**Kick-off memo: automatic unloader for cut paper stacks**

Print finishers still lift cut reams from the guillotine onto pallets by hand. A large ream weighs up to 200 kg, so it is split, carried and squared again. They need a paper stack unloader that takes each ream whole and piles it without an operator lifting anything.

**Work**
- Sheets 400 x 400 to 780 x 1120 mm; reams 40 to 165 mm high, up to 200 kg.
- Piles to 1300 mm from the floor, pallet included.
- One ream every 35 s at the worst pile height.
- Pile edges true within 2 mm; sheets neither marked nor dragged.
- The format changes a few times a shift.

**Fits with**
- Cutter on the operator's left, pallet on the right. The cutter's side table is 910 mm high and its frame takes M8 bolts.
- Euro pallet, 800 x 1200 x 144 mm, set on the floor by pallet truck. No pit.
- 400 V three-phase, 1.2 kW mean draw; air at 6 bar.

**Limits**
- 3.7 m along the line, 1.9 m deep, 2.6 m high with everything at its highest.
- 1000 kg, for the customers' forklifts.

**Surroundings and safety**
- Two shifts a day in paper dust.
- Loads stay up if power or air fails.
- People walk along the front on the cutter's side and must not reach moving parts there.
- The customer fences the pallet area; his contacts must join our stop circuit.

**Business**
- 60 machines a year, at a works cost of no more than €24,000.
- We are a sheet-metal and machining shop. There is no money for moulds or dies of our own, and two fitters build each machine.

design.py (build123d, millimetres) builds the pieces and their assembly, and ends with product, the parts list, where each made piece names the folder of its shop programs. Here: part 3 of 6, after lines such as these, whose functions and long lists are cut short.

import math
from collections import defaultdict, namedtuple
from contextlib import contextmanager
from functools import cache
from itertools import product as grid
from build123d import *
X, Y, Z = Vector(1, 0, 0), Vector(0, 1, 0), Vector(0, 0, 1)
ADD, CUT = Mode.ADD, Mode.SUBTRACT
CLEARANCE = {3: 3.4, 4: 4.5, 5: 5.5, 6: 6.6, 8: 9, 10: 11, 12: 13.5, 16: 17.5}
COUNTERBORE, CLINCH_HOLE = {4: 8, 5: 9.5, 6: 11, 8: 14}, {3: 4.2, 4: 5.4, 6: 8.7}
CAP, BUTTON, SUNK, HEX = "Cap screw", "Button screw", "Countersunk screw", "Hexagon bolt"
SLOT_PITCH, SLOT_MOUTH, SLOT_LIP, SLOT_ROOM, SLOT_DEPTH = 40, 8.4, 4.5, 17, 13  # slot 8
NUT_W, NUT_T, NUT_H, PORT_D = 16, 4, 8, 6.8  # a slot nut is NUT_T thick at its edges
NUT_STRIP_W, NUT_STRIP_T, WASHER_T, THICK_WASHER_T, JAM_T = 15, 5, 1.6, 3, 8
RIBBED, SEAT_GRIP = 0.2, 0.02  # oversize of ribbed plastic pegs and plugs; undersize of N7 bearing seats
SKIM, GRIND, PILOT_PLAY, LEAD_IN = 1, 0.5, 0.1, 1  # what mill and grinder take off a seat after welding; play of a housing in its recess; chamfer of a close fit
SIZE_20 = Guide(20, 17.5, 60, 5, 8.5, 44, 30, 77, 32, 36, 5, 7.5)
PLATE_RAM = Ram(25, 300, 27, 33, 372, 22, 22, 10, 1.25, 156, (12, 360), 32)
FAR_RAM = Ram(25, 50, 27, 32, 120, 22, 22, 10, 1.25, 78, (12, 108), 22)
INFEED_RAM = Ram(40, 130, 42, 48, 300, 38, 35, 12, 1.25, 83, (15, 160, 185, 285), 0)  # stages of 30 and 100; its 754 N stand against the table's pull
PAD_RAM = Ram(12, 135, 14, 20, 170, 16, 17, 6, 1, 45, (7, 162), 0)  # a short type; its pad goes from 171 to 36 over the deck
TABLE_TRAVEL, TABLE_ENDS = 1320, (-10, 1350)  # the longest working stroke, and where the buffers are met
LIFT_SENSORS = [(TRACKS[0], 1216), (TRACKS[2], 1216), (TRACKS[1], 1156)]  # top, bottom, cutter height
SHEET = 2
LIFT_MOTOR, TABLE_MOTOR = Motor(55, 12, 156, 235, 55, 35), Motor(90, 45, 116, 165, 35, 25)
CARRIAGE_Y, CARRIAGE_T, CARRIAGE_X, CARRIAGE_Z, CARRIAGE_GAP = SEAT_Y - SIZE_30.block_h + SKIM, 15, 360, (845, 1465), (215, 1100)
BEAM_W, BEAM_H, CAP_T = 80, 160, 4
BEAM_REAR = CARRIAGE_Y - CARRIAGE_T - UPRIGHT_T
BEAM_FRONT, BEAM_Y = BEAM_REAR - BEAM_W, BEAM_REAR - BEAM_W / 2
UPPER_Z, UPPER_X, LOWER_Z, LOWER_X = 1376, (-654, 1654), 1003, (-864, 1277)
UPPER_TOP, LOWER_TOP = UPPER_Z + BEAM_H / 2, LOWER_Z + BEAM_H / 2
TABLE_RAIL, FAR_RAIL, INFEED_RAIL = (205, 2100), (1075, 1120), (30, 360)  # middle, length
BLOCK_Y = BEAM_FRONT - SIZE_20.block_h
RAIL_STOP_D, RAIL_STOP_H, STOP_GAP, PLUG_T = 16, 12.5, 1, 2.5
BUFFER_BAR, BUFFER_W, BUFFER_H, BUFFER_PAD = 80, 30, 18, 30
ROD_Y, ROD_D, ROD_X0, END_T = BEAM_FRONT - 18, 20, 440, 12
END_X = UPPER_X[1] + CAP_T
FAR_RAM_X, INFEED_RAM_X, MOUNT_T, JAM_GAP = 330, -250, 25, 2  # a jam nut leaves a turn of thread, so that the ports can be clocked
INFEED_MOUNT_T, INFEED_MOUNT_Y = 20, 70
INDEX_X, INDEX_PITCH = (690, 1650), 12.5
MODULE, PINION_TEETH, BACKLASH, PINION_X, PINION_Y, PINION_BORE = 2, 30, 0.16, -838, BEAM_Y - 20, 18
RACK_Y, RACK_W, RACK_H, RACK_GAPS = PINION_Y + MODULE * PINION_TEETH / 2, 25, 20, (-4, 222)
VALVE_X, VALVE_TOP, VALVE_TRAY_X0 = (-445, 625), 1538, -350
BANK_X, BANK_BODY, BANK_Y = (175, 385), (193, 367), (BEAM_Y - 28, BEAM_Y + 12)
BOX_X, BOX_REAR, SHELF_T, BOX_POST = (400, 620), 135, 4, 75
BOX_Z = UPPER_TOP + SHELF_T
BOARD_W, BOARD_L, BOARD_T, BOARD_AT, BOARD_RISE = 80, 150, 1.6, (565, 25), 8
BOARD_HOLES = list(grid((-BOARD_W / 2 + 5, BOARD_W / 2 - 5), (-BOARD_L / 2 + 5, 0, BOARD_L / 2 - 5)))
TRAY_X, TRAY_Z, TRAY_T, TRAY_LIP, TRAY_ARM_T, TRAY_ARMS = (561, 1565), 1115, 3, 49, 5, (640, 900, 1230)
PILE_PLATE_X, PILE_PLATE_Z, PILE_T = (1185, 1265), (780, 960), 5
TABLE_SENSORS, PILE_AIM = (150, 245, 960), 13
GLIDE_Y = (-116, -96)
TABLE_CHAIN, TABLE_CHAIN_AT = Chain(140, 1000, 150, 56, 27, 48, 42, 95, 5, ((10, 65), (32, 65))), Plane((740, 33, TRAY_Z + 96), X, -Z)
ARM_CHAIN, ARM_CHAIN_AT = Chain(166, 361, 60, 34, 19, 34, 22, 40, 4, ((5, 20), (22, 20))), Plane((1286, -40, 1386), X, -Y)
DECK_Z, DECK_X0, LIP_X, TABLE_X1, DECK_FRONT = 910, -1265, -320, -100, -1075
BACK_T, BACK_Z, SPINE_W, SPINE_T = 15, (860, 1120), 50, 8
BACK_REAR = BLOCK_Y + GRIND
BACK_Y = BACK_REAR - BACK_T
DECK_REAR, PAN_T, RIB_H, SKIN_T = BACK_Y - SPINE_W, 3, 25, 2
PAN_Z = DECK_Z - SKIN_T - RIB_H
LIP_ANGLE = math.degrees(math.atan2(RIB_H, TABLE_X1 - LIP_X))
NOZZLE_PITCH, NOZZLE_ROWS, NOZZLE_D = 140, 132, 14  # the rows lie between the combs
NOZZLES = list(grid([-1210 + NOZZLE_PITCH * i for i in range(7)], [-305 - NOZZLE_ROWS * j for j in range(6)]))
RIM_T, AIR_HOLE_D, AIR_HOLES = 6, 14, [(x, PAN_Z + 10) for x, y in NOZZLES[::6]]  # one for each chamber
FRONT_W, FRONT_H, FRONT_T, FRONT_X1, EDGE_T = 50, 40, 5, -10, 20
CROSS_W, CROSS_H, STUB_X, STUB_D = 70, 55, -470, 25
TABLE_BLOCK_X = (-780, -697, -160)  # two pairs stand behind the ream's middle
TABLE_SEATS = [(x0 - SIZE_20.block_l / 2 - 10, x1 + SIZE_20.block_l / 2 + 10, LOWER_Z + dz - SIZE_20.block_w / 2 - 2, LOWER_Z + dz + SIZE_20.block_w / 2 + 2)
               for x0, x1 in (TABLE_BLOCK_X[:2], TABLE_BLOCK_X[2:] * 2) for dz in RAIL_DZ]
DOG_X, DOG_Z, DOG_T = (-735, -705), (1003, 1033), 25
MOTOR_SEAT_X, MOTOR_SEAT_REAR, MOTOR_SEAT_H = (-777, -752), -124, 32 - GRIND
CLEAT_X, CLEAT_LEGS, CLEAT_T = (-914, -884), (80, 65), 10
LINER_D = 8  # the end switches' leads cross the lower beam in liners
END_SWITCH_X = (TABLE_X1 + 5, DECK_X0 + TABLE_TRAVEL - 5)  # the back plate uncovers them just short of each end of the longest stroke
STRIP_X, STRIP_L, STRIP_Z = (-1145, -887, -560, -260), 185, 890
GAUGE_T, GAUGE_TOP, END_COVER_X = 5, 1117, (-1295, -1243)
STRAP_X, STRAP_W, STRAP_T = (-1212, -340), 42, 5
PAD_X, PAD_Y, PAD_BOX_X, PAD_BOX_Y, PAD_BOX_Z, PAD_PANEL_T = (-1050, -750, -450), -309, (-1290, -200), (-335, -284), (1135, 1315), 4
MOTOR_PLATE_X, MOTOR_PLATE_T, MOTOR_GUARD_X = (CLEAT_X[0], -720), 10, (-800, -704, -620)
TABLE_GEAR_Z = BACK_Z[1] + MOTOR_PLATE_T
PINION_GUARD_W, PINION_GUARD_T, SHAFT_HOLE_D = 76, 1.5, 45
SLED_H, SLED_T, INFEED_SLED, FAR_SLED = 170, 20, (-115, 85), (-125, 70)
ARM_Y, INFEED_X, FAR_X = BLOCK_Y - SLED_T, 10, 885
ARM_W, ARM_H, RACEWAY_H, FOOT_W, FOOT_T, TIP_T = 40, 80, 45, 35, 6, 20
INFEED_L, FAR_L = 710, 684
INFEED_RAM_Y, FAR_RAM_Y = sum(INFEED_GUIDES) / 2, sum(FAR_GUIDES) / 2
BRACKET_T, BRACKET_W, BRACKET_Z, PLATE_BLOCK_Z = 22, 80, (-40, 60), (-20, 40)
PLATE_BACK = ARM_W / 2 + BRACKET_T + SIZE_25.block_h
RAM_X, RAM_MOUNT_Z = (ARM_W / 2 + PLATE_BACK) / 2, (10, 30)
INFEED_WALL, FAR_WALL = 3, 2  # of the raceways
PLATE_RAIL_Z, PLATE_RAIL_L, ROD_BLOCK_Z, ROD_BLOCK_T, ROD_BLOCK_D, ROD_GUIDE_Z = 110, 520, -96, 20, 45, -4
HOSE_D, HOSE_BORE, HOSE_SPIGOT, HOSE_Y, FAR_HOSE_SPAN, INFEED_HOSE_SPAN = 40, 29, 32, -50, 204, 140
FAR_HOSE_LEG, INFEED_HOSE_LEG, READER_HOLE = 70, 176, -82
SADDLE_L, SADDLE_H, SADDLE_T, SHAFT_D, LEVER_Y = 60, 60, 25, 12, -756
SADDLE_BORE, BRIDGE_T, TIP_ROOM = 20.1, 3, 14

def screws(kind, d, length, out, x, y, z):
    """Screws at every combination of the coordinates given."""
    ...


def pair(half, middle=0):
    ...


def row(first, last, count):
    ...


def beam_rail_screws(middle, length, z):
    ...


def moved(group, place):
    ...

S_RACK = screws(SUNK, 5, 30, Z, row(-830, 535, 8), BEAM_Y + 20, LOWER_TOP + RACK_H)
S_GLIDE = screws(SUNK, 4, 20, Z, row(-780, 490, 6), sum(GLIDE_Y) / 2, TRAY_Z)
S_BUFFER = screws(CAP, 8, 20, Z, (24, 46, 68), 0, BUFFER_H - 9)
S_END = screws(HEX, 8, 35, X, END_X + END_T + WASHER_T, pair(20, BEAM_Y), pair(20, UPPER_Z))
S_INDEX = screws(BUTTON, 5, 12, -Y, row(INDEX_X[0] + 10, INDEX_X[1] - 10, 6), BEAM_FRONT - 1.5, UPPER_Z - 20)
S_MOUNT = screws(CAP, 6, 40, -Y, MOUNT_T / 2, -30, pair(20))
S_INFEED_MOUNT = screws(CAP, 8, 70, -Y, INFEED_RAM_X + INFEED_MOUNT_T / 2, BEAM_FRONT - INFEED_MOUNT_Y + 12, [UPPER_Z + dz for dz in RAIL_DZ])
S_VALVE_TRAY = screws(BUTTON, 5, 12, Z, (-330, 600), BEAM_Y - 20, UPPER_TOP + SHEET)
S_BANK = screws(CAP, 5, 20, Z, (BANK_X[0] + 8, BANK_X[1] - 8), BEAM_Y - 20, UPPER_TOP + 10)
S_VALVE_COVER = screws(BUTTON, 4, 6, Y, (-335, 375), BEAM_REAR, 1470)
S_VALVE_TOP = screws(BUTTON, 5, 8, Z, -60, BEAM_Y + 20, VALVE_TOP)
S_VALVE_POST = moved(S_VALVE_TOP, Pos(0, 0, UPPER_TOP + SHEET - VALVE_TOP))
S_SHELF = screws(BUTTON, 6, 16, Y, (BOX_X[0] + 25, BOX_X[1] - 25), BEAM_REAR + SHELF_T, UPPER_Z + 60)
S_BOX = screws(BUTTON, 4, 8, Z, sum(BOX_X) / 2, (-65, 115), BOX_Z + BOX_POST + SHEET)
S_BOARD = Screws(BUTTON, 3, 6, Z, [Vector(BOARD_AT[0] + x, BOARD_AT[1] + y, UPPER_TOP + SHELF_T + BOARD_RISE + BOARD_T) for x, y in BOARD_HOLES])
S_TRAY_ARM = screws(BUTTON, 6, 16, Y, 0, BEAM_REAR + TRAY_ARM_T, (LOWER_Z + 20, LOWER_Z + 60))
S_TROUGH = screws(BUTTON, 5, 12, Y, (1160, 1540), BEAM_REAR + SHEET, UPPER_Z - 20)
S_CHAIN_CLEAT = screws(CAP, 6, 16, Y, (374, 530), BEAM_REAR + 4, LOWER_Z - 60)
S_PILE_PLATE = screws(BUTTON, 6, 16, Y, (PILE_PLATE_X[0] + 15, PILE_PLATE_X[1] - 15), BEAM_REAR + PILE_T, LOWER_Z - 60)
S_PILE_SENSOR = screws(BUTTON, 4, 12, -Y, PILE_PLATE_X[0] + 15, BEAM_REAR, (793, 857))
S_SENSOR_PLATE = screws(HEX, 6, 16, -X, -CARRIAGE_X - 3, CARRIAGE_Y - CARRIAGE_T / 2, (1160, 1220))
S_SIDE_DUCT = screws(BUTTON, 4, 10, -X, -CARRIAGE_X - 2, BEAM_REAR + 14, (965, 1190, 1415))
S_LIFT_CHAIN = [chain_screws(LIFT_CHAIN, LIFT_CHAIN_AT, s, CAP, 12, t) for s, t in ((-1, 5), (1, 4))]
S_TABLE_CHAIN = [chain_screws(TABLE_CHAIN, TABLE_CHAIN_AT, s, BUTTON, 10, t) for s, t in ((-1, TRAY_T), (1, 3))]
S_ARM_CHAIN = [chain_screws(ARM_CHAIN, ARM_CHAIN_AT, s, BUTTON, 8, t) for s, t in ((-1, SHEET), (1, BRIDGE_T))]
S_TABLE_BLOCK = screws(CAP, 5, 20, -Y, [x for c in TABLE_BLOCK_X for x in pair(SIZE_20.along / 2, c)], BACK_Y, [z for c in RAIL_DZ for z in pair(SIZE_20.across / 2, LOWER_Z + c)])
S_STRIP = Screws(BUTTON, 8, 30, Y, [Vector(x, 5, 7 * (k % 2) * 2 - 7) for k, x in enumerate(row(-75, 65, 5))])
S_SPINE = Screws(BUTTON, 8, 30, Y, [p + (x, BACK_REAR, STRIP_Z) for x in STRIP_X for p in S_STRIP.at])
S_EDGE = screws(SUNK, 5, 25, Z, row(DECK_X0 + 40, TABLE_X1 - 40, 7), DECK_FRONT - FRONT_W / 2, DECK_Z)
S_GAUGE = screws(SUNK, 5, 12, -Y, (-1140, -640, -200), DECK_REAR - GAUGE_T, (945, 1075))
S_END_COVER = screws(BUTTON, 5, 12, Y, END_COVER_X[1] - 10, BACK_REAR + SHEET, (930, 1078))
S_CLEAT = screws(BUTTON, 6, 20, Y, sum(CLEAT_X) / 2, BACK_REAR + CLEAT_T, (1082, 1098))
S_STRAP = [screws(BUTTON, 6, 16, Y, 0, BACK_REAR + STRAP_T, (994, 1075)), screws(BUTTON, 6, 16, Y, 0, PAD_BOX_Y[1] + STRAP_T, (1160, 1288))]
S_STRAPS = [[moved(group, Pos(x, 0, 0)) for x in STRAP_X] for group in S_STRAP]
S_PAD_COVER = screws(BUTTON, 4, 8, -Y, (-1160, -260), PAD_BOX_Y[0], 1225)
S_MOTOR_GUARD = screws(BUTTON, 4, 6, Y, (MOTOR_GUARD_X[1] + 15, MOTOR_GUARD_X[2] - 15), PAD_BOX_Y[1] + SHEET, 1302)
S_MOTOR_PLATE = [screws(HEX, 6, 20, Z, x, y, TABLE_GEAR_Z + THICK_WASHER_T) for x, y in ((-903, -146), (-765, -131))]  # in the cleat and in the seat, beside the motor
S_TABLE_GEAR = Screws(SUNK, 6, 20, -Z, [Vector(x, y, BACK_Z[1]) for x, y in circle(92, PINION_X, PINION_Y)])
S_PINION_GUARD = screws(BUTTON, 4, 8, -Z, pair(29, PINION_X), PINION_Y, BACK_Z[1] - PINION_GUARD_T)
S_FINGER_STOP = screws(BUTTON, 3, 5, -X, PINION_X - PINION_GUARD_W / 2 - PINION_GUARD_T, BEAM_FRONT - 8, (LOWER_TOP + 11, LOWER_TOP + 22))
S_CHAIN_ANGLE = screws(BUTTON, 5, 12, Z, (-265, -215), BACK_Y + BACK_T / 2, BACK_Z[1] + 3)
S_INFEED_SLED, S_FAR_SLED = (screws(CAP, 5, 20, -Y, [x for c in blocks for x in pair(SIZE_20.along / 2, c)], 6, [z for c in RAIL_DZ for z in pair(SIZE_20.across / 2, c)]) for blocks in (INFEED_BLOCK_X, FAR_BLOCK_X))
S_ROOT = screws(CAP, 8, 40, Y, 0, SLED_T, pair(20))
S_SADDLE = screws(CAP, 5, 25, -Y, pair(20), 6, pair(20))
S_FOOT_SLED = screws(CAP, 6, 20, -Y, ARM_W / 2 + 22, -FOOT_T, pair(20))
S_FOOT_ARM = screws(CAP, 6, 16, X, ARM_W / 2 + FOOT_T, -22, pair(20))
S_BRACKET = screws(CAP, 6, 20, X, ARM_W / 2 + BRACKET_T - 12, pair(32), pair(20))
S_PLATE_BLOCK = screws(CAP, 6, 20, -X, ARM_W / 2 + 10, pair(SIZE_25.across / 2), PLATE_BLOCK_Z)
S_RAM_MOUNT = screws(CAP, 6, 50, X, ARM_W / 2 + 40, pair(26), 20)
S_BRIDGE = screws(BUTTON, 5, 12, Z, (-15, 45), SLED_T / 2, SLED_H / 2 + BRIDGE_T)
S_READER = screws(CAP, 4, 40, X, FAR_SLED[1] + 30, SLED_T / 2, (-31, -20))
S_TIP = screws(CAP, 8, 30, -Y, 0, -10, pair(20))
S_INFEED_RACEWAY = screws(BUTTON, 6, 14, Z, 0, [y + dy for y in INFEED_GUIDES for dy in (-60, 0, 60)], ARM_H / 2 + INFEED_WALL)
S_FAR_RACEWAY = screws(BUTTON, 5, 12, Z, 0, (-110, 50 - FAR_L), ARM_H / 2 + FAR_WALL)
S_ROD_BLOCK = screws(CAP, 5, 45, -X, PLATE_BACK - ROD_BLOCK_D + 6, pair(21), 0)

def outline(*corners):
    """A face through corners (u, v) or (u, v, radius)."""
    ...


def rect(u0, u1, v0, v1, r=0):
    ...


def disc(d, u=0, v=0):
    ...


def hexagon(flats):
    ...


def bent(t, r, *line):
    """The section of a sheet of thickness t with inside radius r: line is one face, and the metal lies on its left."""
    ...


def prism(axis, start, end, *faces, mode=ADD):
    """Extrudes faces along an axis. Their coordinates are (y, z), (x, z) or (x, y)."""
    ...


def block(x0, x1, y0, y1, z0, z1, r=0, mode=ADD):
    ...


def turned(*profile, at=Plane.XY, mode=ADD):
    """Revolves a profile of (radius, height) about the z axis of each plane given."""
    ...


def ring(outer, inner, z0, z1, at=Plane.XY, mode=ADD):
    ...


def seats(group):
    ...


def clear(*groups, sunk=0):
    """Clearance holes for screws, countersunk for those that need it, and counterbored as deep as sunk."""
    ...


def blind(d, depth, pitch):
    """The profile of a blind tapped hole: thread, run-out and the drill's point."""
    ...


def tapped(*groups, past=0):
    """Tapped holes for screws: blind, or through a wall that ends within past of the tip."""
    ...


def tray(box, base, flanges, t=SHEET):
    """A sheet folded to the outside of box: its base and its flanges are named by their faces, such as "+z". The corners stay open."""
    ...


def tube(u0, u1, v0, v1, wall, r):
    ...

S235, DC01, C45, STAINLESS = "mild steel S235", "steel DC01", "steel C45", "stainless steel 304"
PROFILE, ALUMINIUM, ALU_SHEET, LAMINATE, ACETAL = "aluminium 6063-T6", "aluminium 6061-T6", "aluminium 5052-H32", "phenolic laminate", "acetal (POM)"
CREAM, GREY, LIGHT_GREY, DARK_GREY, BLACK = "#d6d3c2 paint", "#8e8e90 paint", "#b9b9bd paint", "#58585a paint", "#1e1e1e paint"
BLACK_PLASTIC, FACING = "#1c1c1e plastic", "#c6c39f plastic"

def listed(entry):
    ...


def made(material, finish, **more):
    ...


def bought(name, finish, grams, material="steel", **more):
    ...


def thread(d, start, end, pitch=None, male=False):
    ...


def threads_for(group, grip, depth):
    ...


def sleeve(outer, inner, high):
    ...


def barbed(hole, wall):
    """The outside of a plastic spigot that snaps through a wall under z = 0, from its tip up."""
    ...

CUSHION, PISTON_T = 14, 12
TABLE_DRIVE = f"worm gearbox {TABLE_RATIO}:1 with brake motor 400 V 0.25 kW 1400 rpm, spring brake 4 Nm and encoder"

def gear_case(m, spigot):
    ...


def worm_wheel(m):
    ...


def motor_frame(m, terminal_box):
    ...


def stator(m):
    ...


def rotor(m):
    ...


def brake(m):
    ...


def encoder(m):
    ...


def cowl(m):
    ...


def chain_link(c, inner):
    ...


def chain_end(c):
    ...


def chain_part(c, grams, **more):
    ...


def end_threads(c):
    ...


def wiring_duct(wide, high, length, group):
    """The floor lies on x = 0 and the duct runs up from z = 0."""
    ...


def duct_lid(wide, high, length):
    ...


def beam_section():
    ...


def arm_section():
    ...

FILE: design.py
@made(PROFILE, "aluminium")
def make_upper_beam():
    with BuildPart() as p:
        prism("x", *UPPER_X, Pos(BEAM_Y, UPPER_Z) * beam_section())
        tapped(S_END, past=2)
    return p.part


@made(PROFILE, "aluminium")
def make_lower_beam():
    with BuildPart() as p:
        prism("x", *LOWER_X, Pos(BEAM_Y, LOWER_Z) * beam_section())
        prism("y", BEAM_FRONT, BEAM_REAR, *(disc(LINER_D, x, LOWER_Z) for x in END_SWITCH_X), mode=CUT)
    return p.part


def beam_cap(open_ports):
    with BuildPart() as p:
        prism("x", 0, CAP_T, rect(-BEAM_W / 2, BEAM_W / 2, -BEAM_H / 2, BEAM_H / 2, 3))
        prism("x", -10, 0, *(disc(PORT_D + RIBBED, y, z) for y, z in grid(pair(20), pair(60))))
        if open_ports:
            prism("x", 0, CAP_T, *(disc(CLEARANCE[8], y, z) for y, z in grid(pair(20), pair(20))), mode=CUT)
    return p.part


@bought("profile end cap 160 x 80 with press pegs", "#252527 plastic", 60, "PA6-GF30")
def make_beam_cap():
    return beam_cap(False)


@bought("profile end cap 160 x 80 with press pegs and four holes", "#252527 plastic", 60, "PA6-GF30")
def make_open_beam_cap():
    return beam_cap(True)


def nut_strip(rail_length):
    with BuildPart() as p:
        block(*pair(rail_length / 2 - 10), SLOT_LIP, SLOT_LIP + NUT_STRIP_T, *pair(NUT_STRIP_W / 2))
        tapped(moved(beam_rail_screws(0, rail_length, 0), Pos(0, -BEAM_FRONT, 0)), past=2)
    return p.part


@made(S235, "steel")
def make_table_nut_strip():
    return nut_strip(TABLE_RAIL[1])


@made(S235, "steel")
def make_far_nut_strip():
    return nut_strip(FAR_RAIL[1])


@made(S235, "steel")
def make_infeed_nut_strip():
    return nut_strip(INFEED_RAIL[1])


@bought(f"spacer sleeve {RAIL_STOP_D} x 8.4 x {RAIL_STOP_H}", "zinc steel", 14)
def make_rail_stop():
    """Keeps the blocks on their rail while the machine is built; in service they never reach it."""
    return sleeve(RAIL_STOP_D, 8.4, RAIL_STOP_H)


# A buffer takes the loaded table's 33 J in 10 mm at 7 kN; the three screws of its bar hold 11 kN.
BUFFERS = [Plane((DOG_X[0] + TABLE_ENDS[0] - BUFFER_PAD, BEAM_FRONT, LOWER_Z + 20), -X, -Y).location, Pos(MOTOR_SEAT_X[1] + TABLE_ENDS[1] + BUFFER_PAD, BEAM_Y - 20, LOWER_TOP)]
BUFFER_STUD = Plane((0, 0, BUFFER_H / 2), Y, -X)


@made(S235, "blackened steel")
def make_buffer_bar():
    with BuildPart() as p:
        block(0, BUFFER_BAR, *pair(BUFFER_W / 2), 0, BUFFER_H)
        turned(*blind(6, 11, 1), at=BUFFER_STUD, mode=CUT)
        clear(S_BUFFER, sunk=9)
    return p.part


@bought(f"polyurethane buffer {BUFFER_W} x {BUFFER_H} x {BUFFER_PAD}, 90 Shore A, with stud M6", "black rubber", 25, "rubber", threads=[thread(6, (0, 0, 0), (0, 0, -9), male=True)])
def make_table_buffer():
    with BuildPart() as p:
        block(*pair(BUFFER_W / 2), *pair(BUFFER_H / 2), 0, BUFFER_PAD, 2)
        ring(6, 0, -9, 0)
    return p.part


@bought("miniature photoelectric switch 36 x 20 x 10, background suppression at 40, 24 V, PNP", BLACK_PLASTIC, 15, "plastic")
def make_end_switch():
    with BuildPart() as p:
        block(-26, 10, -10, 10, 0, 10, 2)
        ring(7, 0, 10, 11)
        clear(screws(BUTTON, 5, 20, Z, -18, 0, 10))
    return p.part


@bought(f"nylon cable bush {LINER_D} x 6 x {BEAM_W}, with a collar", BLACK_PLASTIC, 2, "PA6")
def make_beam_bush():
    with BuildPart() as p:
        ring(LINER_D, 6, -BEAM_W, 0)
        ring(LINER_D + 4, 6, 0, 1.5)
    return p.part


TOOTH = math.pi * MODULE
RACK_X = (PINION_X + (RACK_GAPS[0] - 0.5) * TOOTH, PINION_X + (RACK_GAPS[1] + 0.5) * TOOTH)


@made(C45, "steel")
def make_rack():
    """A gap lies opposite the pinion's axis."""
    slope, half = math.tan(math.radians(20)) * MODULE, TOOTH / 4 + BACKLASH / 2
    gap = [(-half - slope, -MODULE), (1.25 * slope - half, 1.25 * MODULE), (half - 1.25 * slope, 1.25 * MODULE), (half + slope, -MODULE)]
    teeth = [(PINION_X + k * TOOTH + u, RACK_Y + v) for k in range(RACK_GAPS[0], RACK_GAPS[1] + 1) for u, v in gap]
    tip = RACK_Y - MODULE
    with BuildPart() as p:
        prism("z", LOWER_TOP, LOWER_TOP + RACK_H, outline((RACK_X[0], tip), *teeth, (RACK_X[1], tip), (RACK_X[1], tip + RACK_W), (RACK_X[0], tip + RACK_W)))
        clear(S_RACK)
        tapped(S_GLIDE)
    return p.part


@made(ACETAL, BLACK_PLASTIC)
def make_glide_strip():  # the table chain's moving strand lies on it, level with the tray
    with BuildPart() as p:
        block(*RACK_X, *GLIDE_Y, LOWER_TOP + RACK_H, TRAY_Z)
        clear(S_GLIDE)
    return p.part


@made(STAINLESS, "stainless steel")
def make_index_strip():
    count = int((INDEX_X[1] - INDEX_X[0]) // INDEX_PITCH)
    with BuildPart() as p:
        prism("y", BEAM_FRONT - 1.5, BEAM_FRONT, rect(*INDEX_X, UPPER_Z - 48, UPPER_Z - 12))
        prism("y", BEAM_FRONT - 1.5, BEAM_FRONT, *(rect(x - 2, x + 2, UPPER_Z - 41, UPPER_Z - 27, 2) for x in (INDEX_X[0] + INDEX_PITCH * k for k in range(1, count))), mode=CUT)
        clear(S_INDEX)
    return p.part


@made(ALUMINIUM, "aluminium")
def make_cylinder_mount():
    with BuildPart() as p:
        block(0, MOUNT_T, -40, 0, -30, 30)
        prism("x", 0, MOUNT_T, disc(FAR_RAM.nose, ROD_Y - BEAM_FRONT, 0), mode=CUT)
        clear(S_MOUNT, sunk=10)
    return p.part


INFEED_AXIS = Plane((INFEED_RAM_X, ARM_Y + SLED_T / 2, UPPER_Z), Y, -X)


@made(ALUMINIUM, "aluminium")
def make_infeed_mount():
    with BuildPart() as p:
        block(INFEED_RAM_X, INFEED_RAM_X + INFEED_MOUNT_T, BEAM_FRONT - INFEED_MOUNT_Y, BEAM_FRONT, *pair(72, UPPER_Z))
        ring(INFEED_RAM.nose + 0.5, 0, -INFEED_MOUNT_T, 0, at=INFEED_AXIS, mode=CUT)
        clear(S_INFEED_MOUNT, sunk=12)
    return p.part


ROD_L, ROD_LEAD_IN = END_X + END_T + 2 - ROD_X0, 0.5


@made("hardened shaft steel", "chrome")
def make_push_rod():
    with BuildPart() as p:
        r = ROD_D / 2
        turned((0, 0), (r - ROD_LEAD_IN, 0), (r, ROD_LEAD_IN), (r, ROD_L - ROD_LEAD_IN), (r - ROD_LEAD_IN, ROD_L), (0, ROD_L))
        turned(*blind(10, 18, 1.25), at=Plane((0, 0, 0), z_dir=-Z), mode=CUT)
        turned(*blind(6, 14, 1), at=Plane((0, 0, ROD_L)), mode=CUT)
    return p.part


@listed({"bought": "ISO4026 M6x45"})
def make_rod_flag():
    with BuildPart() as p:
        ring(6, 0, -45, 0)
        prism("z", -3, 0, hexagon(3), mode=CUT)
    return p.part


@made(S235, BLACK)
def make_end_plate():
    with BuildPart() as p:
        prism("x", END_X, END_X + END_T, rect(BEAM_FRONT - 60, BEAM_REAR - 2, UPPER_Z - 40, UPPER_Z + 40, 6))
        prism("x", END_X, END_X + END_T, disc(23, ROD_Y, UPPER_Z), mode=CUT)
        clear(S_END)
    return p.part


@bought("wrapped plain bush 20 x 23 x 12", "blackened steel", 9)
def make_rod_bush():
    with BuildPart() as p:
        ring(23.05, ROD_D + 0.08, 0, END_T)
        chamfer(p.edges().filter_by(GeomType.CIRCLE), 0.4)
    return p.part


VALVE_REAR, VALVE_GLAND = BEAM_REAR - SHEET, (INFEED_X, ARM_Y + HOSE_Y + INFEED_HOSE_SPAN)
TUBE_PORTS, LEAD_PORTS = [-221, -312, -400, -425, *(FAR_RAM_X - s for s in FAR_RAM.ports)], [-362, -380, 160]
TUBE_Z, BOX_WINDOW = 1486, (BOX_X[0] + 15, BOX_X[0] + 85, 1474, 1504)


@made(DC01, GREY)
def make_valve_tray():
    with BuildPart() as p:
        prism("x", VALVE_TRAY_X0, VALVE_X[1] - 4, bent(SHEET, SHEET, (BEAM_FRONT + 3, UPPER_TOP), (BEAM_REAR, UPPER_TOP), (BEAM_REAR, 1512)))
        prism("y", VALVE_REAR, BEAM_REAR, rect(*BOX_WINDOW, 5), mode=CUT)
        clear(S_VALVE_TRAY, S_BANK, S_VALVE_COVER, S_VALVE_POST)
    return p.part

@made(DC01, LIGHT_GREY)
def make_valve_cover():
    with BuildPart() as p:
        tray((VALVE_X, (BEAM_FRONT, VALVE_REAR), (UPPER_TOP + 2 * SHEET, VALVE_TOP)), "+z", ("-y", "+y", "-x", "+x"))
        prism("y", BEAM_FRONT, BEAM_FRONT + SHEET, *(disc(9, x, TUBE_Z) for x in TUBE_PORTS + LEAD_PORTS), mode=CUT)
        prism("y", VALVE_REAR - SHEET, VALVE_REAR, rect(*BOX_WINDOW, 5), rect(-388, -360, 1470, 1496, 5), mode=CUT)
        prism("z", VALVE_TOP - SHEET, VALVE_TOP, disc(HOSE_SPIGOT, *VALVE_GLAND), mode=CUT)
        clear(S_VALVE_TOP)
        prism("y", VALVE_REAR - SHEET, VALVE_REAR, *(disc(CLINCH_HOLE[4], q.X, q.Z) for q in S_VALVE_COVER.at), mode=CUT)
    return p.part


@bought("valve terminal, six 5/2 solenoid valves 24 V 1 W with pilot check valves, and a regulator that lowers the infeed plate at 1 bar", "#7d8790 paint", 1500, "aluminium")
def make_valve_bank():
    with BuildPart() as p:
        block(*BANK_X, *BANK_Y, UPPER_TOP + SHEET, UPPER_TOP + 10)
        block(*BANK_BODY, *BANK_Y, UPPER_TOP + 10, UPPER_TOP + 38)
        prism("z", UPPER_TOP + 38, UPPER_TOP + 58, *(rect(x - 13, x + 13, *BANK_Y, 2) for x in row(BANK_BODY[0] + 17, BANK_BODY[1] - 17, 6)))
        clear(S_BANK)
    return p.part


@made(S235, GREY)
def make_box_shelf():
    with BuildPart() as p:
        prism("x", *BOX_X, bent(SHELF_T, SHELF_T, (BOX_REAR, BOX_Z), (BEAM_REAR, BOX_Z), (BEAM_REAR, UPPER_Z + 42)))
        prism("z", UPPER_TOP, BOX_Z, rect(BOX_X[0] + 12, BOX_X[0] + 95, -45, 60, 8), *(disc(g.d, q.X, q.Y) for g in (S_BOX, S_BOARD) for q in g.at), mode=CUT)
        clear(S_SHELF)
    return p.part


@made(DC01, GREY)
def make_box_cover():
    with BuildPart() as p:
        tray((BOX_X, (BEAM_REAR + 6, BOX_REAR), (BOX_Z, BOX_Z + BOX_POST + SHEET)), "+z", ("-y", "+y", "-x", "+x"))
        prism("y", BEAM_REAR + 6, BEAM_REAR + 6 + SHEET, rect(*BOX_WINDOW, 5), mode=CUT)
        clear(S_BOX)
    return p.part


@made("FR4", "#1d6b3a plastic")
def make_valve_board():
    with BuildPart() as p:
        block(-BOARD_W / 2, BOARD_W / 2, -BOARD_L / 2, BOARD_L / 2, 0, BOARD_T)
        prism("z", 0, BOARD_T, *(disc(3.2, x, y) for x, y in BOARD_HOLES), mode=CUT)
    return p.part


TRAY_REAR = S_TABLE_CHAIN[0].at[0].Y


@made(STAINLESS, "stainless steel")
def make_chain_tray():
    with BuildPart() as p:
        prism("x", *TRAY_X, bent(TRAY_T, TRAY_T, (BEAM_FRONT + 20, TRAY_Z - TRAY_T), (TRAY_REAR, TRAY_Z - TRAY_T), (TRAY_REAR, TRAY_Z + TRAY_LIP)))
        block(TRAY_X[0] - 10, TRAY_X[0] + 55, BEAM_FRONT, MOTOR_SEAT_REAR + 4, TRAY_Z - TRAY_T, TRAY_Z, 5, CUT)  # the motor seat runs in here
        clear(S_TABLE_CHAIN[0])
    return p.part


@made(STAINLESS, "stainless steel")
def make_tray_arm():
    with BuildPart() as p:
        prism("x", -40, 40, bent(TRAY_ARM_T, TRAY_ARM_T, (TRAY_REAR - 10, TRAY_Z - TRAY_T), (BEAM_REAR, TRAY_Z - TRAY_T), (BEAM_REAR, LOWER_Z + 5)))
        clear(S_TRAY_ARM)
    return p.part


@chain_part(TABLE_CHAIN, 55)
def make_table_inner_link():
    return chain_link(TABLE_CHAIN, True)


@chain_part(TABLE_CHAIN, 52)
def make_table_outer_link():
    return chain_link(TABLE_CHAIN, False)


@chain_part(TABLE_CHAIN, 62, threads=end_threads(TABLE_CHAIN))
def make_table_chain_end():
    return chain_end(TABLE_CHAIN)


@chain_part(ARM_CHAIN, 8)
def make_arm_inner_link():
    return chain_link(ARM_CHAIN, True)


@chain_part(ARM_CHAIN, 8)
def make_arm_outer_link():
    return chain_link(ARM_CHAIN, False)


@chain_part(ARM_CHAIN, 14, threads=end_threads(ARM_CHAIN))
def make_arm_chain_end():
    return chain_end(ARM_CHAIN)


@made(DC01, GREY)
def make_chain_trough():
    z = S_ARM_CHAIN[0].at[0].Z
    with BuildPart() as p:
        prism("x", 1105, 1640, bent(SHEET, SHEET, (BEAM_REAR, UPPER_Z - 8), (BEAM_REAR, z), (-35, z)))
        clear(S_TROUGH, S_ARM_CHAIN[0])
    return p.part


@made(S235, GREY)
def make_chain_cleat():
    y = S_LIFT_CHAIN[1].at[0].Y
    with BuildPart() as p:
        prism("x", CARRIAGE_X + 3, 541, bent(4, 4, (y, 1065), (y, 990), (BEAM_REAR, 990), (BEAM_REAR, LOWER_Z - 75)))
        clear(S_CHAIN_CLEAT, S_LIFT_CHAIN[1])
    return p.part


@made(ALU_SHEET, "#d0d2cc paint")
def make_pile_plate():
    with BuildPart() as p:
        prism("y", BEAM_REAR, BEAM_REAR + PILE_T, rect(*PILE_PLATE_X, *PILE_PLATE_Z, 3))
        prism("y", BEAM_REAR, BEAM_REAR + PILE_T, disc(6, PILE_PLATE_X[1] - 10, 865), mode=CUT)
        clear(S_PILE_PLATE, S_PILE_SENSOR)
    return p.part


@bought("laser pile sensor, range 1500, with angled optics, 24 V, PNP", "#c9cbc6 plastic", 140, "plastic", threads=threads_for(S_PILE_SENSOR, PILE_T, 10))
def make_pile_sensor():
    """Looks along the beam and forward, under the table. It meets the pile's rear side 200 from the edge that all formats share."""
    face = BEAM_REAR + PILE_T
    with BuildPart() as p:
        block(PILE_PLATE_X[0] + 3, PILE_PLATE_X[0] + 30, face, face + 22, 785, 915)
        block(PILE_PLATE_X[0] - 32, PILE_PLATE_X[0] + 3, face, face + 22, 825, 915)
        ring(16, 0, 0, 14, at=Plane((PILE_PLATE_X[0] - 28, face + 11, 850), z_dir=(-X).rotate(Axis.Z, PILE_AIM)))  # lens
        ring(4, 0, -PILE_T - 10, 0, at=seats(S_PILE_SENSOR), mode=CUT)
    return p.part


@bought("photoelectric switch 40 x 26 x 65, background suppression at 60, 24 V, PNP, with foot", "#c3c3b4 plastic", 110, "plastic")
def make_table_sensor():
    """Sees the table's back plate at 28. The three give the encoder its reference, and allow only creep speed near each end."""
    with BuildPart() as p:
        block(-20, 20, -62, 12, -5, 0)
        block(-20, 20, -62, -36, -65, -5, 2)
        block(-12, 12, -38, -14, -38, -5, 2)
        clear(screws(CAP, 5, 16, -Z, 0, 0, -5))
    return p.part


@made(STAINLESS, "stainless steel")
def make_sensor_plate():
    with BuildPart() as p:
        prism("x", -CARRIAGE_X - 3, -CARRIAGE_X, rect(CARRIAGE_Y - CARRIAGE_T - 3, 112, 1140, 1235, 3))
        prism("x", -CARRIAGE_X - 3, -CARRIAGE_X, *(disc(12, y, z) for y, z in LIFT_SENSORS), mode=CUT)
        clear(S_SENSOR_PLATE)
    return p.part


@bought("inductive switch M12 x 1, range 4, 24 V, PNP, with lock nut and angled plug", "chrome", 35, "brass", threads=[thread(12, (0, 0, 0), (0, 0, -24), 1, True)])
def make_lift_sensor():
    with BuildPart() as p:
        ring(12, 0, -24, 20)
        prism("z", 0, 4, hexagon(17))
        ring(15, 0, 20, 40)
        prism("y", -24, 0, disc(11, 0, 32))
    return p.part


SIDE_DUCT_AT, SIDE_DUCT_L = Pos(-CARRIAGE_X, S_SIDE_DUCT.at[0].Y, 920) * Rot(0, 0, 180), 540


@bought("slotted wiring duct 25 x 30", "#77797b plastic", 110, "PVC")
def make_side_duct():
    return wiring_duct(25, 30, SIDE_DUCT_L, moved(S_SIDE_DUCT, SIDE_DUCT_AT.inverse()))


@bought("lid for wiring duct 25", "#77797b plastic", 35, "PVC")
def make_side_duct_lid():
    return duct_lid(25, 30, SIDE_DUCT_L)


# ---------------------------------------------------------------- table
@made(S235, GREY)
def make_back_plate():
    with BuildPart() as p:
        block(DECK_X0, TABLE_X1, BACK_Y, BACK_REAR, *BACK_Z)
        prism("y", BLOCK_Y, BACK_REAR, *(rect(*seat) for seat in TABLE_SEATS), mode=CUT)  # the blocks' ground seats, without the wheel's run-out
        clear(S_TABLE_BLOCK, S_SPINE)
        tapped(S_END_COVER, S_CLEAT, *S_STRAPS[0], past=8)
        tapped(S_GAUGE, past=SPINE_W + BACK_T)
        tapped(S_CHAIN_ANGLE)
    return p.part


@made(S235, GREY)
def make_stop_dog():  # meets the buffer at the cutter's end
    with BuildPart() as p:
        block(*DOG_X, BACK_REAR, BACK_REAR + DOG_T, *DOG_Z)
    return p.part


@made(S235, GREY)
def make_motor_seat():  # ground level with the back plate's edge; it also meets the buffer at the pallet's end
    with BuildPart() as p:
        block(*MOTOR_SEAT_X, BACK_REAR, MOTOR_SEAT_REAR, BACK_Z[1] - MOTOR_SEAT_H, BACK_Z[1])
        tapped(S_MOTOR_PLATE[1])
    return p.part


@made(S235, GREY)
def make_clamp_strip():
    with BuildPart() as p:
        prism("y", 0, 5, rect(-STRIP_L / 2, STRIP_L / 2, -17, 17, 2))
        clear(S_STRIP)
    return p.part


@made(S235, GREY)
def make_back_stiffener():
    with BuildPart() as p:
        prism("y", BACK_REAR, BACK_REAR + 5, rect(END_COVER_X[1] + 1, -852, 912, 970, 2))
    return p.part


CLEAT_AT = Pos(0, BACK_REAR, BACK_Z[1]) * Rot(-90, 0, 0)


@made(S235, "#a08a48 paint")
def make_motor_cleat():
    """An angle that hangs under the motor plate, and is then tightened to the back plate."""
    (down, back), t = CLEAT_LEGS, CLEAT_T
    with BuildPart() as p:
        prism("x", *CLEAT_X, outline((0, 0), (down, 0), (down, t), (t, t), (t, back), (0, back)))
        clear(moved(S_CLEAT, CLEAT_AT.inverse()))
        tapped(moved(S_MOTOR_PLATE[0], CLEAT_AT.inverse()), past=3)
    return p.part


@made(S235, DARK_GREY)
def make_spine():
    """The table's rear tube, which also spreads the air to the deck."""
    with BuildPart() as p:
        prism("x", DECK_X0, TABLE_X1, tube(DECK_REAR, BACK_Y, DECK_Z - SPINE_W, DECK_Z, SPINE_T, SPINE_T))
        prism("y", DECK_REAR, DECK_REAR + SPINE_T, *(disc(AIR_HOLE_D, *at) for at in AIR_HOLES), mode=CUT)
        prism("z", DECK_Z - SPINE_T, DECK_Z, disc(20, STUB_X, BACK_Y - SPINE_W / 2), mode=CUT)
        tapped(S_SPINE, past=1)
    return p.part


@made(S235, DARK_GREY)
def make_spine_plug():
    with BuildPart() as p:
        prism("x", -5, 0, rect(*pair(SPINE_W / 2 - SPINE_T), *pair(SPINE_W / 2 - SPINE_T)))
    return p.part


@made(S235, DARK_GREY)
def make_air_stub():
    r = STUB_D / 2
    with BuildPart() as p:
        turned((10, 0), (r, 0), (r, 39), (r - 1, 40), (10, 40))
    return p.part


@made(S235, "#85858c paint")
def make_cross_tube():
    with BuildPart() as p:
        prism("y", DECK_FRONT - FRONT_W, BACK_Y, tube(DECK_X0 - CROSS_W, DECK_X0, DECK_Z - CROSS_H, DECK_Z, 4, 15))
    return p.part


@bought(f"ribbed tube plug {CROSS_W} x {CROSS_H}", BLACK_PLASTIC, 14, "HDPE")
def make_cross_plug():
    with BuildPart() as p:
        prism("y", -15, 0, rect(*pair((CROSS_W + RIBBED) / 2 - 4), *pair((CROSS_H + RIBBED) / 2 - 4), 11 + RIBBED / 2))
        prism("y", -12, 0, rect(7 - CROSS_W / 2, CROSS_W / 2 - 7, 7 - CROSS_H / 2, CROSS_H / 2 - 7, 8), mode=CUT)
    return p.part


@made(S235, DARK_GREY)
def make_front_tube():
    with BuildPart() as p:
        prism("x", DECK_X0, FRONT_X1, tube(DECK_FRONT - FRONT_W, DECK_FRONT, DECK_Z - EDGE_T - FRONT_H, DECK_Z - EDGE_T, FRONT_T, 6))
        tapped(S_EDGE, past=2)
    return p.part


SAFETY_EDGE_H = 25


@bought("self-adhesive safety edge 25 x 25, 1250 long, four wires, 24 V", "black rubber", 420, "rubber")
def make_safety_edge():  # under the front tube: it stops the lift on a hand or a foot
    y, z = DECK_FRONT - FRONT_W / 2, DECK_Z - EDGE_T - FRONT_H
    with BuildPart() as p:
        prism("x", DECK_X0 + 5, FRONT_X1, outline((y - 12.5, z), (y - 12.5, z - SAFETY_EDGE_H, 12), (y + 12.5, z - SAFETY_EDGE_H, 12), (y + 12.5, z)))
        prism("x", DECK_X0 + 10, FRONT_X1 - 5, disc(15, y, z - 14), mode=CUT)
    return p.part


@made(ALUMINIUM, "aluminium")
def make_edge_strip():
    with BuildPart() as p:
        block(DECK_X0, TABLE_X1, DECK_FRONT - FRONT_W, DECK_FRONT, DECK_Z - EDGE_T, DECK_Z)
        clear(S_EDGE)
    return p.part


@made(S235, DARK_GREY)
def make_deck_pan():
    with BuildPart() as p:
        block(DECK_X0, TABLE_X1, DECK_FRONT, DECK_REAR, PAN_Z - PAN_T, PAN_Z)
    return p.part


@made(S235, DARK_GREY)
def make_deck_rib():
    with BuildPart() as p:
        block(-5, 5, DECK_FRONT + RIM_T, DECK_REAR - RIM_T, 0, RIB_H)
    return p.part


def deck_rim(y, holes=()):
    """Closes the air chambers along a tube's round corner, and gives the skin a land to be welded on."""
    with BuildPart() as p:
        block(DECK_X0, LIP_X, y, y + RIM_T, PAN_Z, PAN_Z + RIB_H)
        for at in holes:
            prism("y", y, y + RIM_T, disc(AIR_HOLE_D, *at), mode=CUT)
    return p.part


@made(S235, DARK_GREY)
def make_rear_rim():
    return deck_rim(DECK_REAR - RIM_T, AIR_HOLES)


@made(S235, DARK_GREY)
def make_front_rim():
    return deck_rim(DECK_FRONT)


@made(S235, DARK_GREY)
def make_lip_wedge():
    end = TABLE_X1 - LIP_X - 30
    with BuildPart() as p:
        prism("y", -4, 4, outline((0, 0), (end, 0), (end, RIB_H - end * math.tan(math.radians(LIP_ANGLE))), (0, RIB_H)))
    return p.part


@made(STAINLESS, "stainless steel")
def make_deck_skin():
    """The deck's tension flange. It is welded to rims and ribs with 309L filler, and the seams are ground flush."""
    with BuildPart() as p:
        block(DECK_X0, LIP_X, DECK_FRONT, DECK_REAR, DECK_Z - SKIN_T, DECK_Z)
        prism("z", DECK_Z - SKIN_T, DECK_Z, *(disc(NOZZLE_D, x, y) for x, y in NOZZLES), mode=CUT)
    return p.part


@made(STAINLESS, "stainless steel")
def make_table_lip():
    with BuildPart() as p:
        block(0, TABLE_X1 - LIP_X + 1, DECK_FRONT, DECK_REAR, 0, SKIN_T)
    return p.part


@bought("air table ball nozzle 14, with spring", "#e8e8e4 plastic", 6, "acetal (POM)")
def make_air_nozzle():
    r = NOZZLE_D / 2
    with BuildPart() as p:
        turned((0, -1.5), (r - 1.4, -1.5), (r - 1.4, -16), (r - 0.5, -16), *barbed(NOZZLE_D, SKIN_T), (r + 1, 0), (r, 0.3), (4, 0.3), (3, -0.5), (2, 0.3), (0, 0.8))
    return p.part


@made(ALU_SHEET, LIGHT_GREY)
def make_rear_gauge():
    with BuildPart() as p:
        prism("x", END_COVER_X[1] - 20, TABLE_X1, bent(GAUGE_T, 8, (BACK_Y - 0.5, GAUGE_TOP - SHEET - 0.5), (DECK_REAR - GAUGE_T, GAUGE_TOP - SHEET - 0.5), (DECK_REAR - GAUGE_T, DECK_Z)))  # stands on the skin, so that no sheet slips under it
        prism("z", GAUGE_TOP - 20, GAUGE_TOP, rect(STUB_X - 30, STUB_X + 70, BACK_Y - 41, BACK_Y + 10, 5), mode=CUT)  # for the air hose
        clear(S_GAUGE)
    return p.part


@made(DC01, DARK_GREY)
def make_gauge_end():
    with BuildPart() as p:
        tray((END_COVER_X, (DECK_REAR - GAUGE_T - SHEET, BACK_REAR + SHEET), (DECK_Z + 2, BACK_Z[1] + SHEET)), "-x", ("-y", "+y", "+z"))
        clear(S_END_COVER)
    return p.part


@made(S235, GREY)
def make_strap():
    with BuildPart() as p:
        prism("x", -STRAP_W / 2, STRAP_W / 2, bent(STRAP_T, STRAP_T, (PAD_BOX_Y[1], 1302), (PAD_BOX_Y[1], BACK_Z[1] + 6), (BACK_REAR, BACK_Z[1] + 6), (BACK_REAR, 980)))
        clear(*S_STRAP)
    return p.part


PAD_FLOOR, PAD_WINDOW = PAD_BOX_Z[0] + PAD_PANEL_T, (-425, -385, 1190, 1225)
PAD_REED_Z = CUSHION + PAD_RAM.stroke + PISTON_T / 4  # the switch lies over the raised piston


@made(S235, DARK_GREY)
def make_pad_panel():
    with BuildPart() as p:
        prism("x", PAD_BOX_X[0] + 3, PAD_BOX_X[1] - 3, bent(PAD_PANEL_T, PAD_PANEL_T, (PAD_BOX_Y[0] + 4, PAD_BOX_Z[0]), (PAD_BOX_Y[1], PAD_BOX_Z[0]), (PAD_BOX_Y[1], PAD_BOX_Z[1] - SHEET)))
        prism("z", PAD_BOX_Z[0], PAD_FLOOR, *(disc(PAD_RAM.nose + 0.5, x, PAD_Y) for x in PAD_X), mode=CUT)
        prism("y", PAD_BOX_Y[1] - PAD_PANEL_T, PAD_BOX_Y[1], rect(*PAD_WINDOW, 5), *(disc(4, q.X, q.Z) for q in S_PAD_COVER.at), mode=CUT)
        prism("y", PAD_BOX_Y[1] - PAD_PANEL_T, PAD_BOX_Y[1], *(disc(CLINCH_HOLE[6], q.X, q.Z) for g in S_STRAPS[1] for q in g.at), mode=CUT)
        tapped(S_MOTOR_GUARD, past=1)
    return p.part


@made(DC01, "#707072 paint")
def make_pad_cover():
    with BuildPart() as p:
        tray((PAD_BOX_X, PAD_BOX_Y, (PAD_BOX_Z[0] - 11, PAD_BOX_Z[1])), "-y", ("+z", "-x", "+x"))
        clear(S_PAD_COVER)
    return p.part


@made(ACETAL, BLACK_PLASTIC, threads=[thread(PAD_RAM.rod, (0, 0, 0), (0, 0, -16))])
def make_hold_down_pad():
    with BuildPart() as p:
        block(-22, 22, -18, 18, -25, 0)
        turned(*blind(PAD_RAM.rod, 16, 1), mode=CUT)
    return p.part


@made(DC01, LIGHT_GREY)
def make_motor_guard():
    with BuildPart() as p:
        tip, root, end = MOTOR_GUARD_X
        prism("x", tip, end, bent(SHEET, SHEET, (PAD_BOX_Y[1], PAD_BOX_Z[1] - 2), (PAD_BOX_Y[1], 1284), (-135, 1284)))
        prism("z", 1284, PAD_BOX_Z[1], outline((tip, PAD_BOX_Y[1]), (root, PAD_BOX_Y[1]), (root, PAD_BOX_Y[1] + 10), (tip, -153)), mode=CUT)
        clear(S_MOTOR_GUARD)
    return p.part


@made(S235, GREY)
def make_motor_plate():
    with BuildPart() as p:
        block(*MOTOR_PLATE_X, BACK_Y - 15, BEAM_REAR - 4, BACK_Z[1], TABLE_GEAR_Z, 3)
        prism("z", BACK_Z[1], TABLE_GEAR_Z, disc(SHAFT_HOLE_D, PINION_X, PINION_Y), mode=CUT)
        prism("z", BACK_Z[1], TABLE_GEAR_Z, *(disc(9, g.at[0].X, g.at[0].Y) for g in S_MOTOR_PLATE), mode=CUT)  # 1.5 of play each way sets the mesh
        clear(S_TABLE_GEAR)
        tapped(S_PINION_GUARD, past=5)
    return p.part


TABLE_DRIVE_AT = Pos(PINION_X, PINION_Y, TABLE_GEAR_Z) * Rot(0, 0, -90)
PINION_Z, PINION_W, PINION_L, KEY_W, KEYWAY_TO, SET_SCREW_Z = LOWER_TOP + 4, 16, 32, 6, 11.8, 24
PINION_AT = Pos(PINION_X, PINION_Y, PINION_Z) * Rot(0, 0, 90)


S_TABLE_FLANGE = moved(S_TABLE_GEAR, TABLE_DRIVE_AT.inverse())


@bought(TABLE_DRIVE, "#9c9ca0 paint", 2300, "aluminium", threads=threads_for(S_TABLE_FLANGE, MOTOR_PLATE_T, 10))
def make_table_gear_case():
    with BuildPart() as p:
        add(gear_case(TABLE_MOTOR, SHAFT_HOLE_D - 0.3))
        ring(S_TABLE_GEAR.d, 0, -S_TABLE_GEAR.length, 0, at=seats(S_TABLE_FLANGE), mode=CUT)
    return p.part


@bought(TABLE_DRIVE, "steel", 1100)
def make_table_worm_wheel():
    tip, shoulder = PINION_Z - TABLE_GEAR_Z, PINION_Z + PINION_L - TABLE_GEAR_Z
    with BuildPart() as p:
        add(worm_wheel(TABLE_MOTOR))
        turned((0, tip), (PINION_BORE / 2 - 1, tip), (PINION_BORE / 2 - 0.01, tip + 1), (PINION_BORE / 2 - 0.01, shoulder), (13, shoulder), (13, 2), (0, 2))
        prism("x", -10, -5.5, rect(-3, 3, tip + 2, tip + 30, 3), mode=CUT)
    return p.part


@bought(TABLE_DRIVE, "#8c8c90 paint", 1700, "aluminium")
def make_table_motor():
    def terminal_box():
        block(-44, 0, 98, 215, 46, 124, 8)
        prism("x", -54, -44, rect(95, 218, 43, 127, 10))
        prism("z", 30, 46, disc(20, -28, 120), disc(20, -28, 150))
    return motor_frame(TABLE_MOTOR, terminal_box)


@bought(TABLE_DRIVE, "copper", 2100)
def make_table_stator():
    return stator(TABLE_MOTOR)


@bought(TABLE_DRIVE, "steel", 1700)
def make_table_rotor():
    return rotor(TABLE_MOTOR)


@bought(TABLE_DRIVE, "blackened steel", 900)
def make_table_brake():
    return brake(TABLE_MOTOR)


@bought(TABLE_DRIVE, BLACK_PLASTIC, 200, "aluminium")
def make_table_encoder():
    return encoder(TABLE_MOTOR)


@bought(TABLE_DRIVE, "#8c8c90 paint", 330)
def make_table_cowl():
    return cowl(TABLE_MOTOR)


@made("alloy steel 42CrMo4", "blackened steel")
def make_pinion():
    pitch = MODULE * PINION_TEETH / 2
    base, root, tip = pitch * math.cos(math.radians(20)), pitch - 1.25 * MODULE, pitch + MODULE

    def flank(r, middle, side):
        lean = math.acos(min(base / r, 1))
        a = middle + side * ((TOOTH / 2 - BACKLASH) / (2 * pitch) + math.tan(math.radians(20)) - math.radians(20) - math.tan(lean) + lean)
        return Vector(r * math.cos(a), r * math.sin(a))

    step, edges = 2 * math.pi / PINION_TEETH, []
    for a in (k * step for k in range(PINION_TEETH)):
        edges += [Edge.make_line(flank(root, a, -1), flank(base, a, -1)), Edge.make_three_point_arc(*(flank(r, a, -1) for r in (base, pitch, tip))), Edge.make_line(flank(tip, a, -1), flank(tip, a, 1)),
                  Edge.make_three_point_arc(*(flank(r, a, 1) for r in (tip, pitch, base))), Edge.make_line(flank(base, a, 1), flank(root, a, 1)), Edge.make_line(flank(root, a, 1), flank(root, a + step, -1))]
    with BuildPart() as p:
        prism("z", 0, PINION_W, Face(Wire(edges)))
        turned((0, PINION_W), (19, PINION_W), (19, PINION_L - 1), (18, PINION_L), (0, PINION_L))
        prism("z", 0, PINION_L, disc(PINION_BORE), rect(0, KEYWAY_TO, -KEY_W / 2, KEY_W / 2), mode=CUT)  # keyway to DIN 6885
        turned((0, PINION_L - LEAD_IN), (PINION_BORE / 2, PINION_L - LEAD_IN), (PINION_BORE / 2 + LEAD_IN, PINION_L), (0, PINION_L), mode=CUT)
        prism("x", 0, 20, disc(5, 0, SET_SCREW_Z), mode=CUT)
    return p.part


@made(DC01, BLACK)
def make_pinion_guard():  # the rack passes it at 2, and the glide strip closes its rear
    xs, ys = pair(PINION_GUARD_W / 2, PINION_X), (PINION_Y - PINION_GUARD_W / 2, GLIDE_Y[0] - 2)
    with BuildPart() as p:
        tray((xs, ys, (LOWER_TOP + 3, BACK_Z[1])), "+z", ("-y", "-x", "+x"), PINION_GUARD_T)
        prism("x", *xs, rect(RACK_Y - MODULE - 2, ys[1], LOWER_TOP, LOWER_TOP + RACK_H + 2), mode=CUT)
        prism("z", LOWER_TOP, BACK_Z[1], disc(SHAFT_HOLE_D, PINION_X, PINION_Y), mode=CUT)
        prism("x", xs[0], xs[0] + PINION_GUARD_T, *(disc(CLINCH_HOLE[3], q.Y, q.Z) for q in S_FINGER_STOP.at), mode=CUT)
        clear(S_PINION_GUARD)
    return p.part


@made(DC01, BLACK)
def make_finger_stop():  # closes the guard from below, between the beam's end and the first guide block
    x, z = S_FINGER_STOP.at[0].X, LOWER_TOP - 2.5
    with BuildPart() as p:
        prism("y", BEAM_FRONT - 18, BEAM_FRONT - 2, bent(PINION_GUARD_T, PINION_GUARD_T, (x, z + 31), (x, z), (TABLE_BLOCK_X[0] - SIZE_20.block_l / 2 - 3, z)))
        clear(S_FINGER_STOP)
    return p.part


@listed({"bought": "ISO4026 M5x6"})
def make_pinion_set_screw():
    with BuildPart() as p:
        ring(5, 0, -6, 0)
        prism("z", -2, 0, hexagon(2.5), mode=CUT)
    return p.part


@made(DC01, GREY)
def make_chain_angle():
    y = S_TABLE_CHAIN[1].at[0].Y + 3
    with BuildPart() as p:
        prism("x", -278, -202, bent(3, 3, (BACK_Y - 2, BACK_Z[1]), (y, BACK_Z[1]), (y, TRAY_Z + TABLE_CHAIN.wide)))
        clear(S_CHAIN_ANGLE, S_TABLE_CHAIN[1])
    return p.part


# ---------------------------------------------------------------- arms
FLIP = Rot(0, 180, 0)
S_FEET_SLED = [S_FOOT_SLED, moved(S_FOOT_SLED, FLIP)]
INFEED_AT, FAR_AT = Pos(INFEED_X, ARM_Y, UPPER_Z), Pos(FAR_X, ARM_Y, UPPER_Z)
RACEWAY_TOP, LEAD_Z, ROD_AT = ARM_H / 2 + RACEWAY_H, ARM_H / 2 + 16, ROD_Y - ARM_Y
CLAMP_THREAD = thread(SHAFT_D, (0, 0, 0), (0, SLED_T, 0))


def sled(xs, blocks):
    prism("y", 0, SLED_T, rect(*xs, -SLED_H / 2, SLED_H / 2))
    clear(blocks, sunk=6)
    clear(S_ROOT)
    tapped(*S_FEET_SLED, past=8)


COUPLING_SEAT = Plane((INFEED_SLED[0], SLED_T / 2, 0), Y, -X)


@made(S235, "#a9a9ad paint", threads=[thread(INFEED_RAM.rod, COUPLING_SEAT.origin, COUPLING_SEAT.offset(-18).origin, INFEED_RAM.pitch)])
def make_infeed_sled():  # its back is milled after the raceway is welded on
    with BuildPart() as p:
        sled(INFEED_SLED, S_INFEED_SLED)
        turned(*blind(INFEED_RAM.rod, 18, INFEED_RAM.pitch), at=COUPLING_SEAT, mode=CUT)
    return p.part


@made(S235, CREAM, threads=[CLAMP_THREAD])
def make_far_sled():
    with BuildPart() as p:
        sled(FAR_SLED, S_FAR_SLED)
        clear(S_SADDLE, sunk=6)
        prism("y", 0, SLED_T, disc(SHAFT_D), mode=CUT)
        tapped(S_BRIDGE, S_READER)
    return p.part


@made(C45, "blackened steel")
def make_rod_saddle():
    with BuildPart() as p:
        block(-SADDLE_L / 2, SADDLE_L / 2, SLED_T, SLED_T + SADDLE_T, -SADDLE_H / 2, SADDLE_H / 2)
        prism("x", -SADDLE_L / 2, SADDLE_L / 2, disc(SADDLE_BORE, ROD_AT), mode=CUT)
        turned((0, 0), (SADDLE_BORE / 2 + LEAD_IN, 0), (SADDLE_BORE / 2, -LEAD_IN), (0, -LEAD_IN), at=Plane((SADDLE_L / 2, ROD_AT, 0), Y, X), mode=CUT)
        prism("y", SLED_T, ROD_AT, disc(CLEARANCE[SHAFT_D]), mode=CUT)
        prism("y", SLED_T, SLED_T + SADDLE_T, *(disc(COUNTERBORE[8], q.X, q.Z) for q in S_ROOT.at), mode=CUT)  # the arm's screws go in through these
        tapped(S_SADDLE)
    return p.part


def arm(length):
    with BuildPart() as p:
        prism("y", -length, 0, arm_section())
        tapped(moved(S_TIP, Pos(0, -length, 0)), S_ROOT, past=2)
    return p.part


@made(PROFILE, "#d5d3c4 paint")
def make_infeed_arm():
    return arm(INFEED_L)


@made(PROFILE, "#d5d3c4 paint")
def make_far_arm():
    return arm(FAR_L)

@made(PROFILE, "aluminium")
def make_arm_foot():
    x = ARM_W / 2
    with BuildPart() as p:
        prism("z", -ARM_H / 2, ARM_H / 2, outline((x, 0), (x + FOOT_W, 0), (x + FOOT_W, -FOOT_T), (x + FOOT_T, -FOOT_T), (x + FOOT_T, -FOOT_W), (x, -FOOT_W)))
        clear(S_FOOT_ARM, S_FOOT_SLED)
    return p.part


def raceway(length, ram_y, wall, r, group, *lead_holes):
    """The tube on top of an arm, which carries its hoses and leads."""
    with BuildPart() as p:
        prism("y", -length, 0, tube(-ARM_W / 2, ARM_W / 2, ARM_H / 2, RACEWAY_TOP, wall, r))
        prism("z", RACEWAY_TOP - wall, RACEWAY_TOP, disc(HOSE_SPIGOT, 0, HOSE_Y), *(disc(12, 0, q.Y) for q in group.at), mode=CUT)
        prism("x", -ARM_W / 2, ARM_W / 2, disc(20, ram_y + 28, LEAD_Z), mode=CUT)
        prism("z", RACEWAY_TOP - wall, RACEWAY_TOP, disc(20, 0, ram_y - 30), mode=CUT)
        for y in lead_holes:
            prism("x", 0, ARM_W / 2, disc(9, y, LEAD_Z), mode=CUT)
        clear(group)
    return p.part


@made(S235, "#a9a9ad paint")
def make_infeed_raceway():
    """Welded to the sled, it takes three quarters of the stripping torque off the profile."""
    return raceway(INFEED_L, INFEED_RAM_Y, INFEED_WALL, INFEED_WALL, S_INFEED_RACEWAY)


@made(PROFILE, "#a3a295 paint")
def make_far_raceway():
    return raceway(FAR_L, FAR_RAM_Y, FAR_WALL, 0, S_FAR_RACEWAY, READER_HOLE)


@made(ALUMINIUM, "aluminium")
def make_guide_bracket():
    with BuildPart() as p:
        block(ARM_W / 2, ARM_W / 2 + BRACKET_T, -BRACKET_W / 2, BRACKET_W / 2, *BRACKET_Z)
        clear(S_BRACKET, sunk=12)
        clear(S_PLATE_BLOCK, sunk=10)
    return p.part


@made(ALUMINIUM, "aluminium")
def make_ram_mount():
    with BuildPart() as p:
        block(ARM_W / 2, ARM_W / 2 + 50, -36, 36, *RAM_MOUNT_Z)
        prism("z", *RAM_MOUNT_Z, disc(PLATE_RAM.nose, RAM_X, 0), mode=CUT)
        clear(S_RAM_MOUNT, sunk=10)
    return p.part


def rod_block(bore):
    with BuildPart() as p:
        block(PLATE_BACK - ROD_BLOCK_D, PLATE_BACK, -29, 29, -ROD_BLOCK_T / 2, ROD_BLOCK_T / 2)
        prism("z", -ROD_BLOCK_T / 2, ROD_BLOCK_T / 2, disc(bore, RAM_X, 0), mode=CUT)
        clear(S_ROD_BLOCK, sunk=6)
    return p.part


@made(ALUMINIUM, "#77776f paint", threads=[thread(PLATE_RAM.rod, (RAM_X, 0, -ROD_BLOCK_T / 2), (RAM_X, 0, ROD_BLOCK_T / 2), PLATE_RAM.pitch)])
def make_rod_block():
    return rod_block(PLATE_RAM.rod)
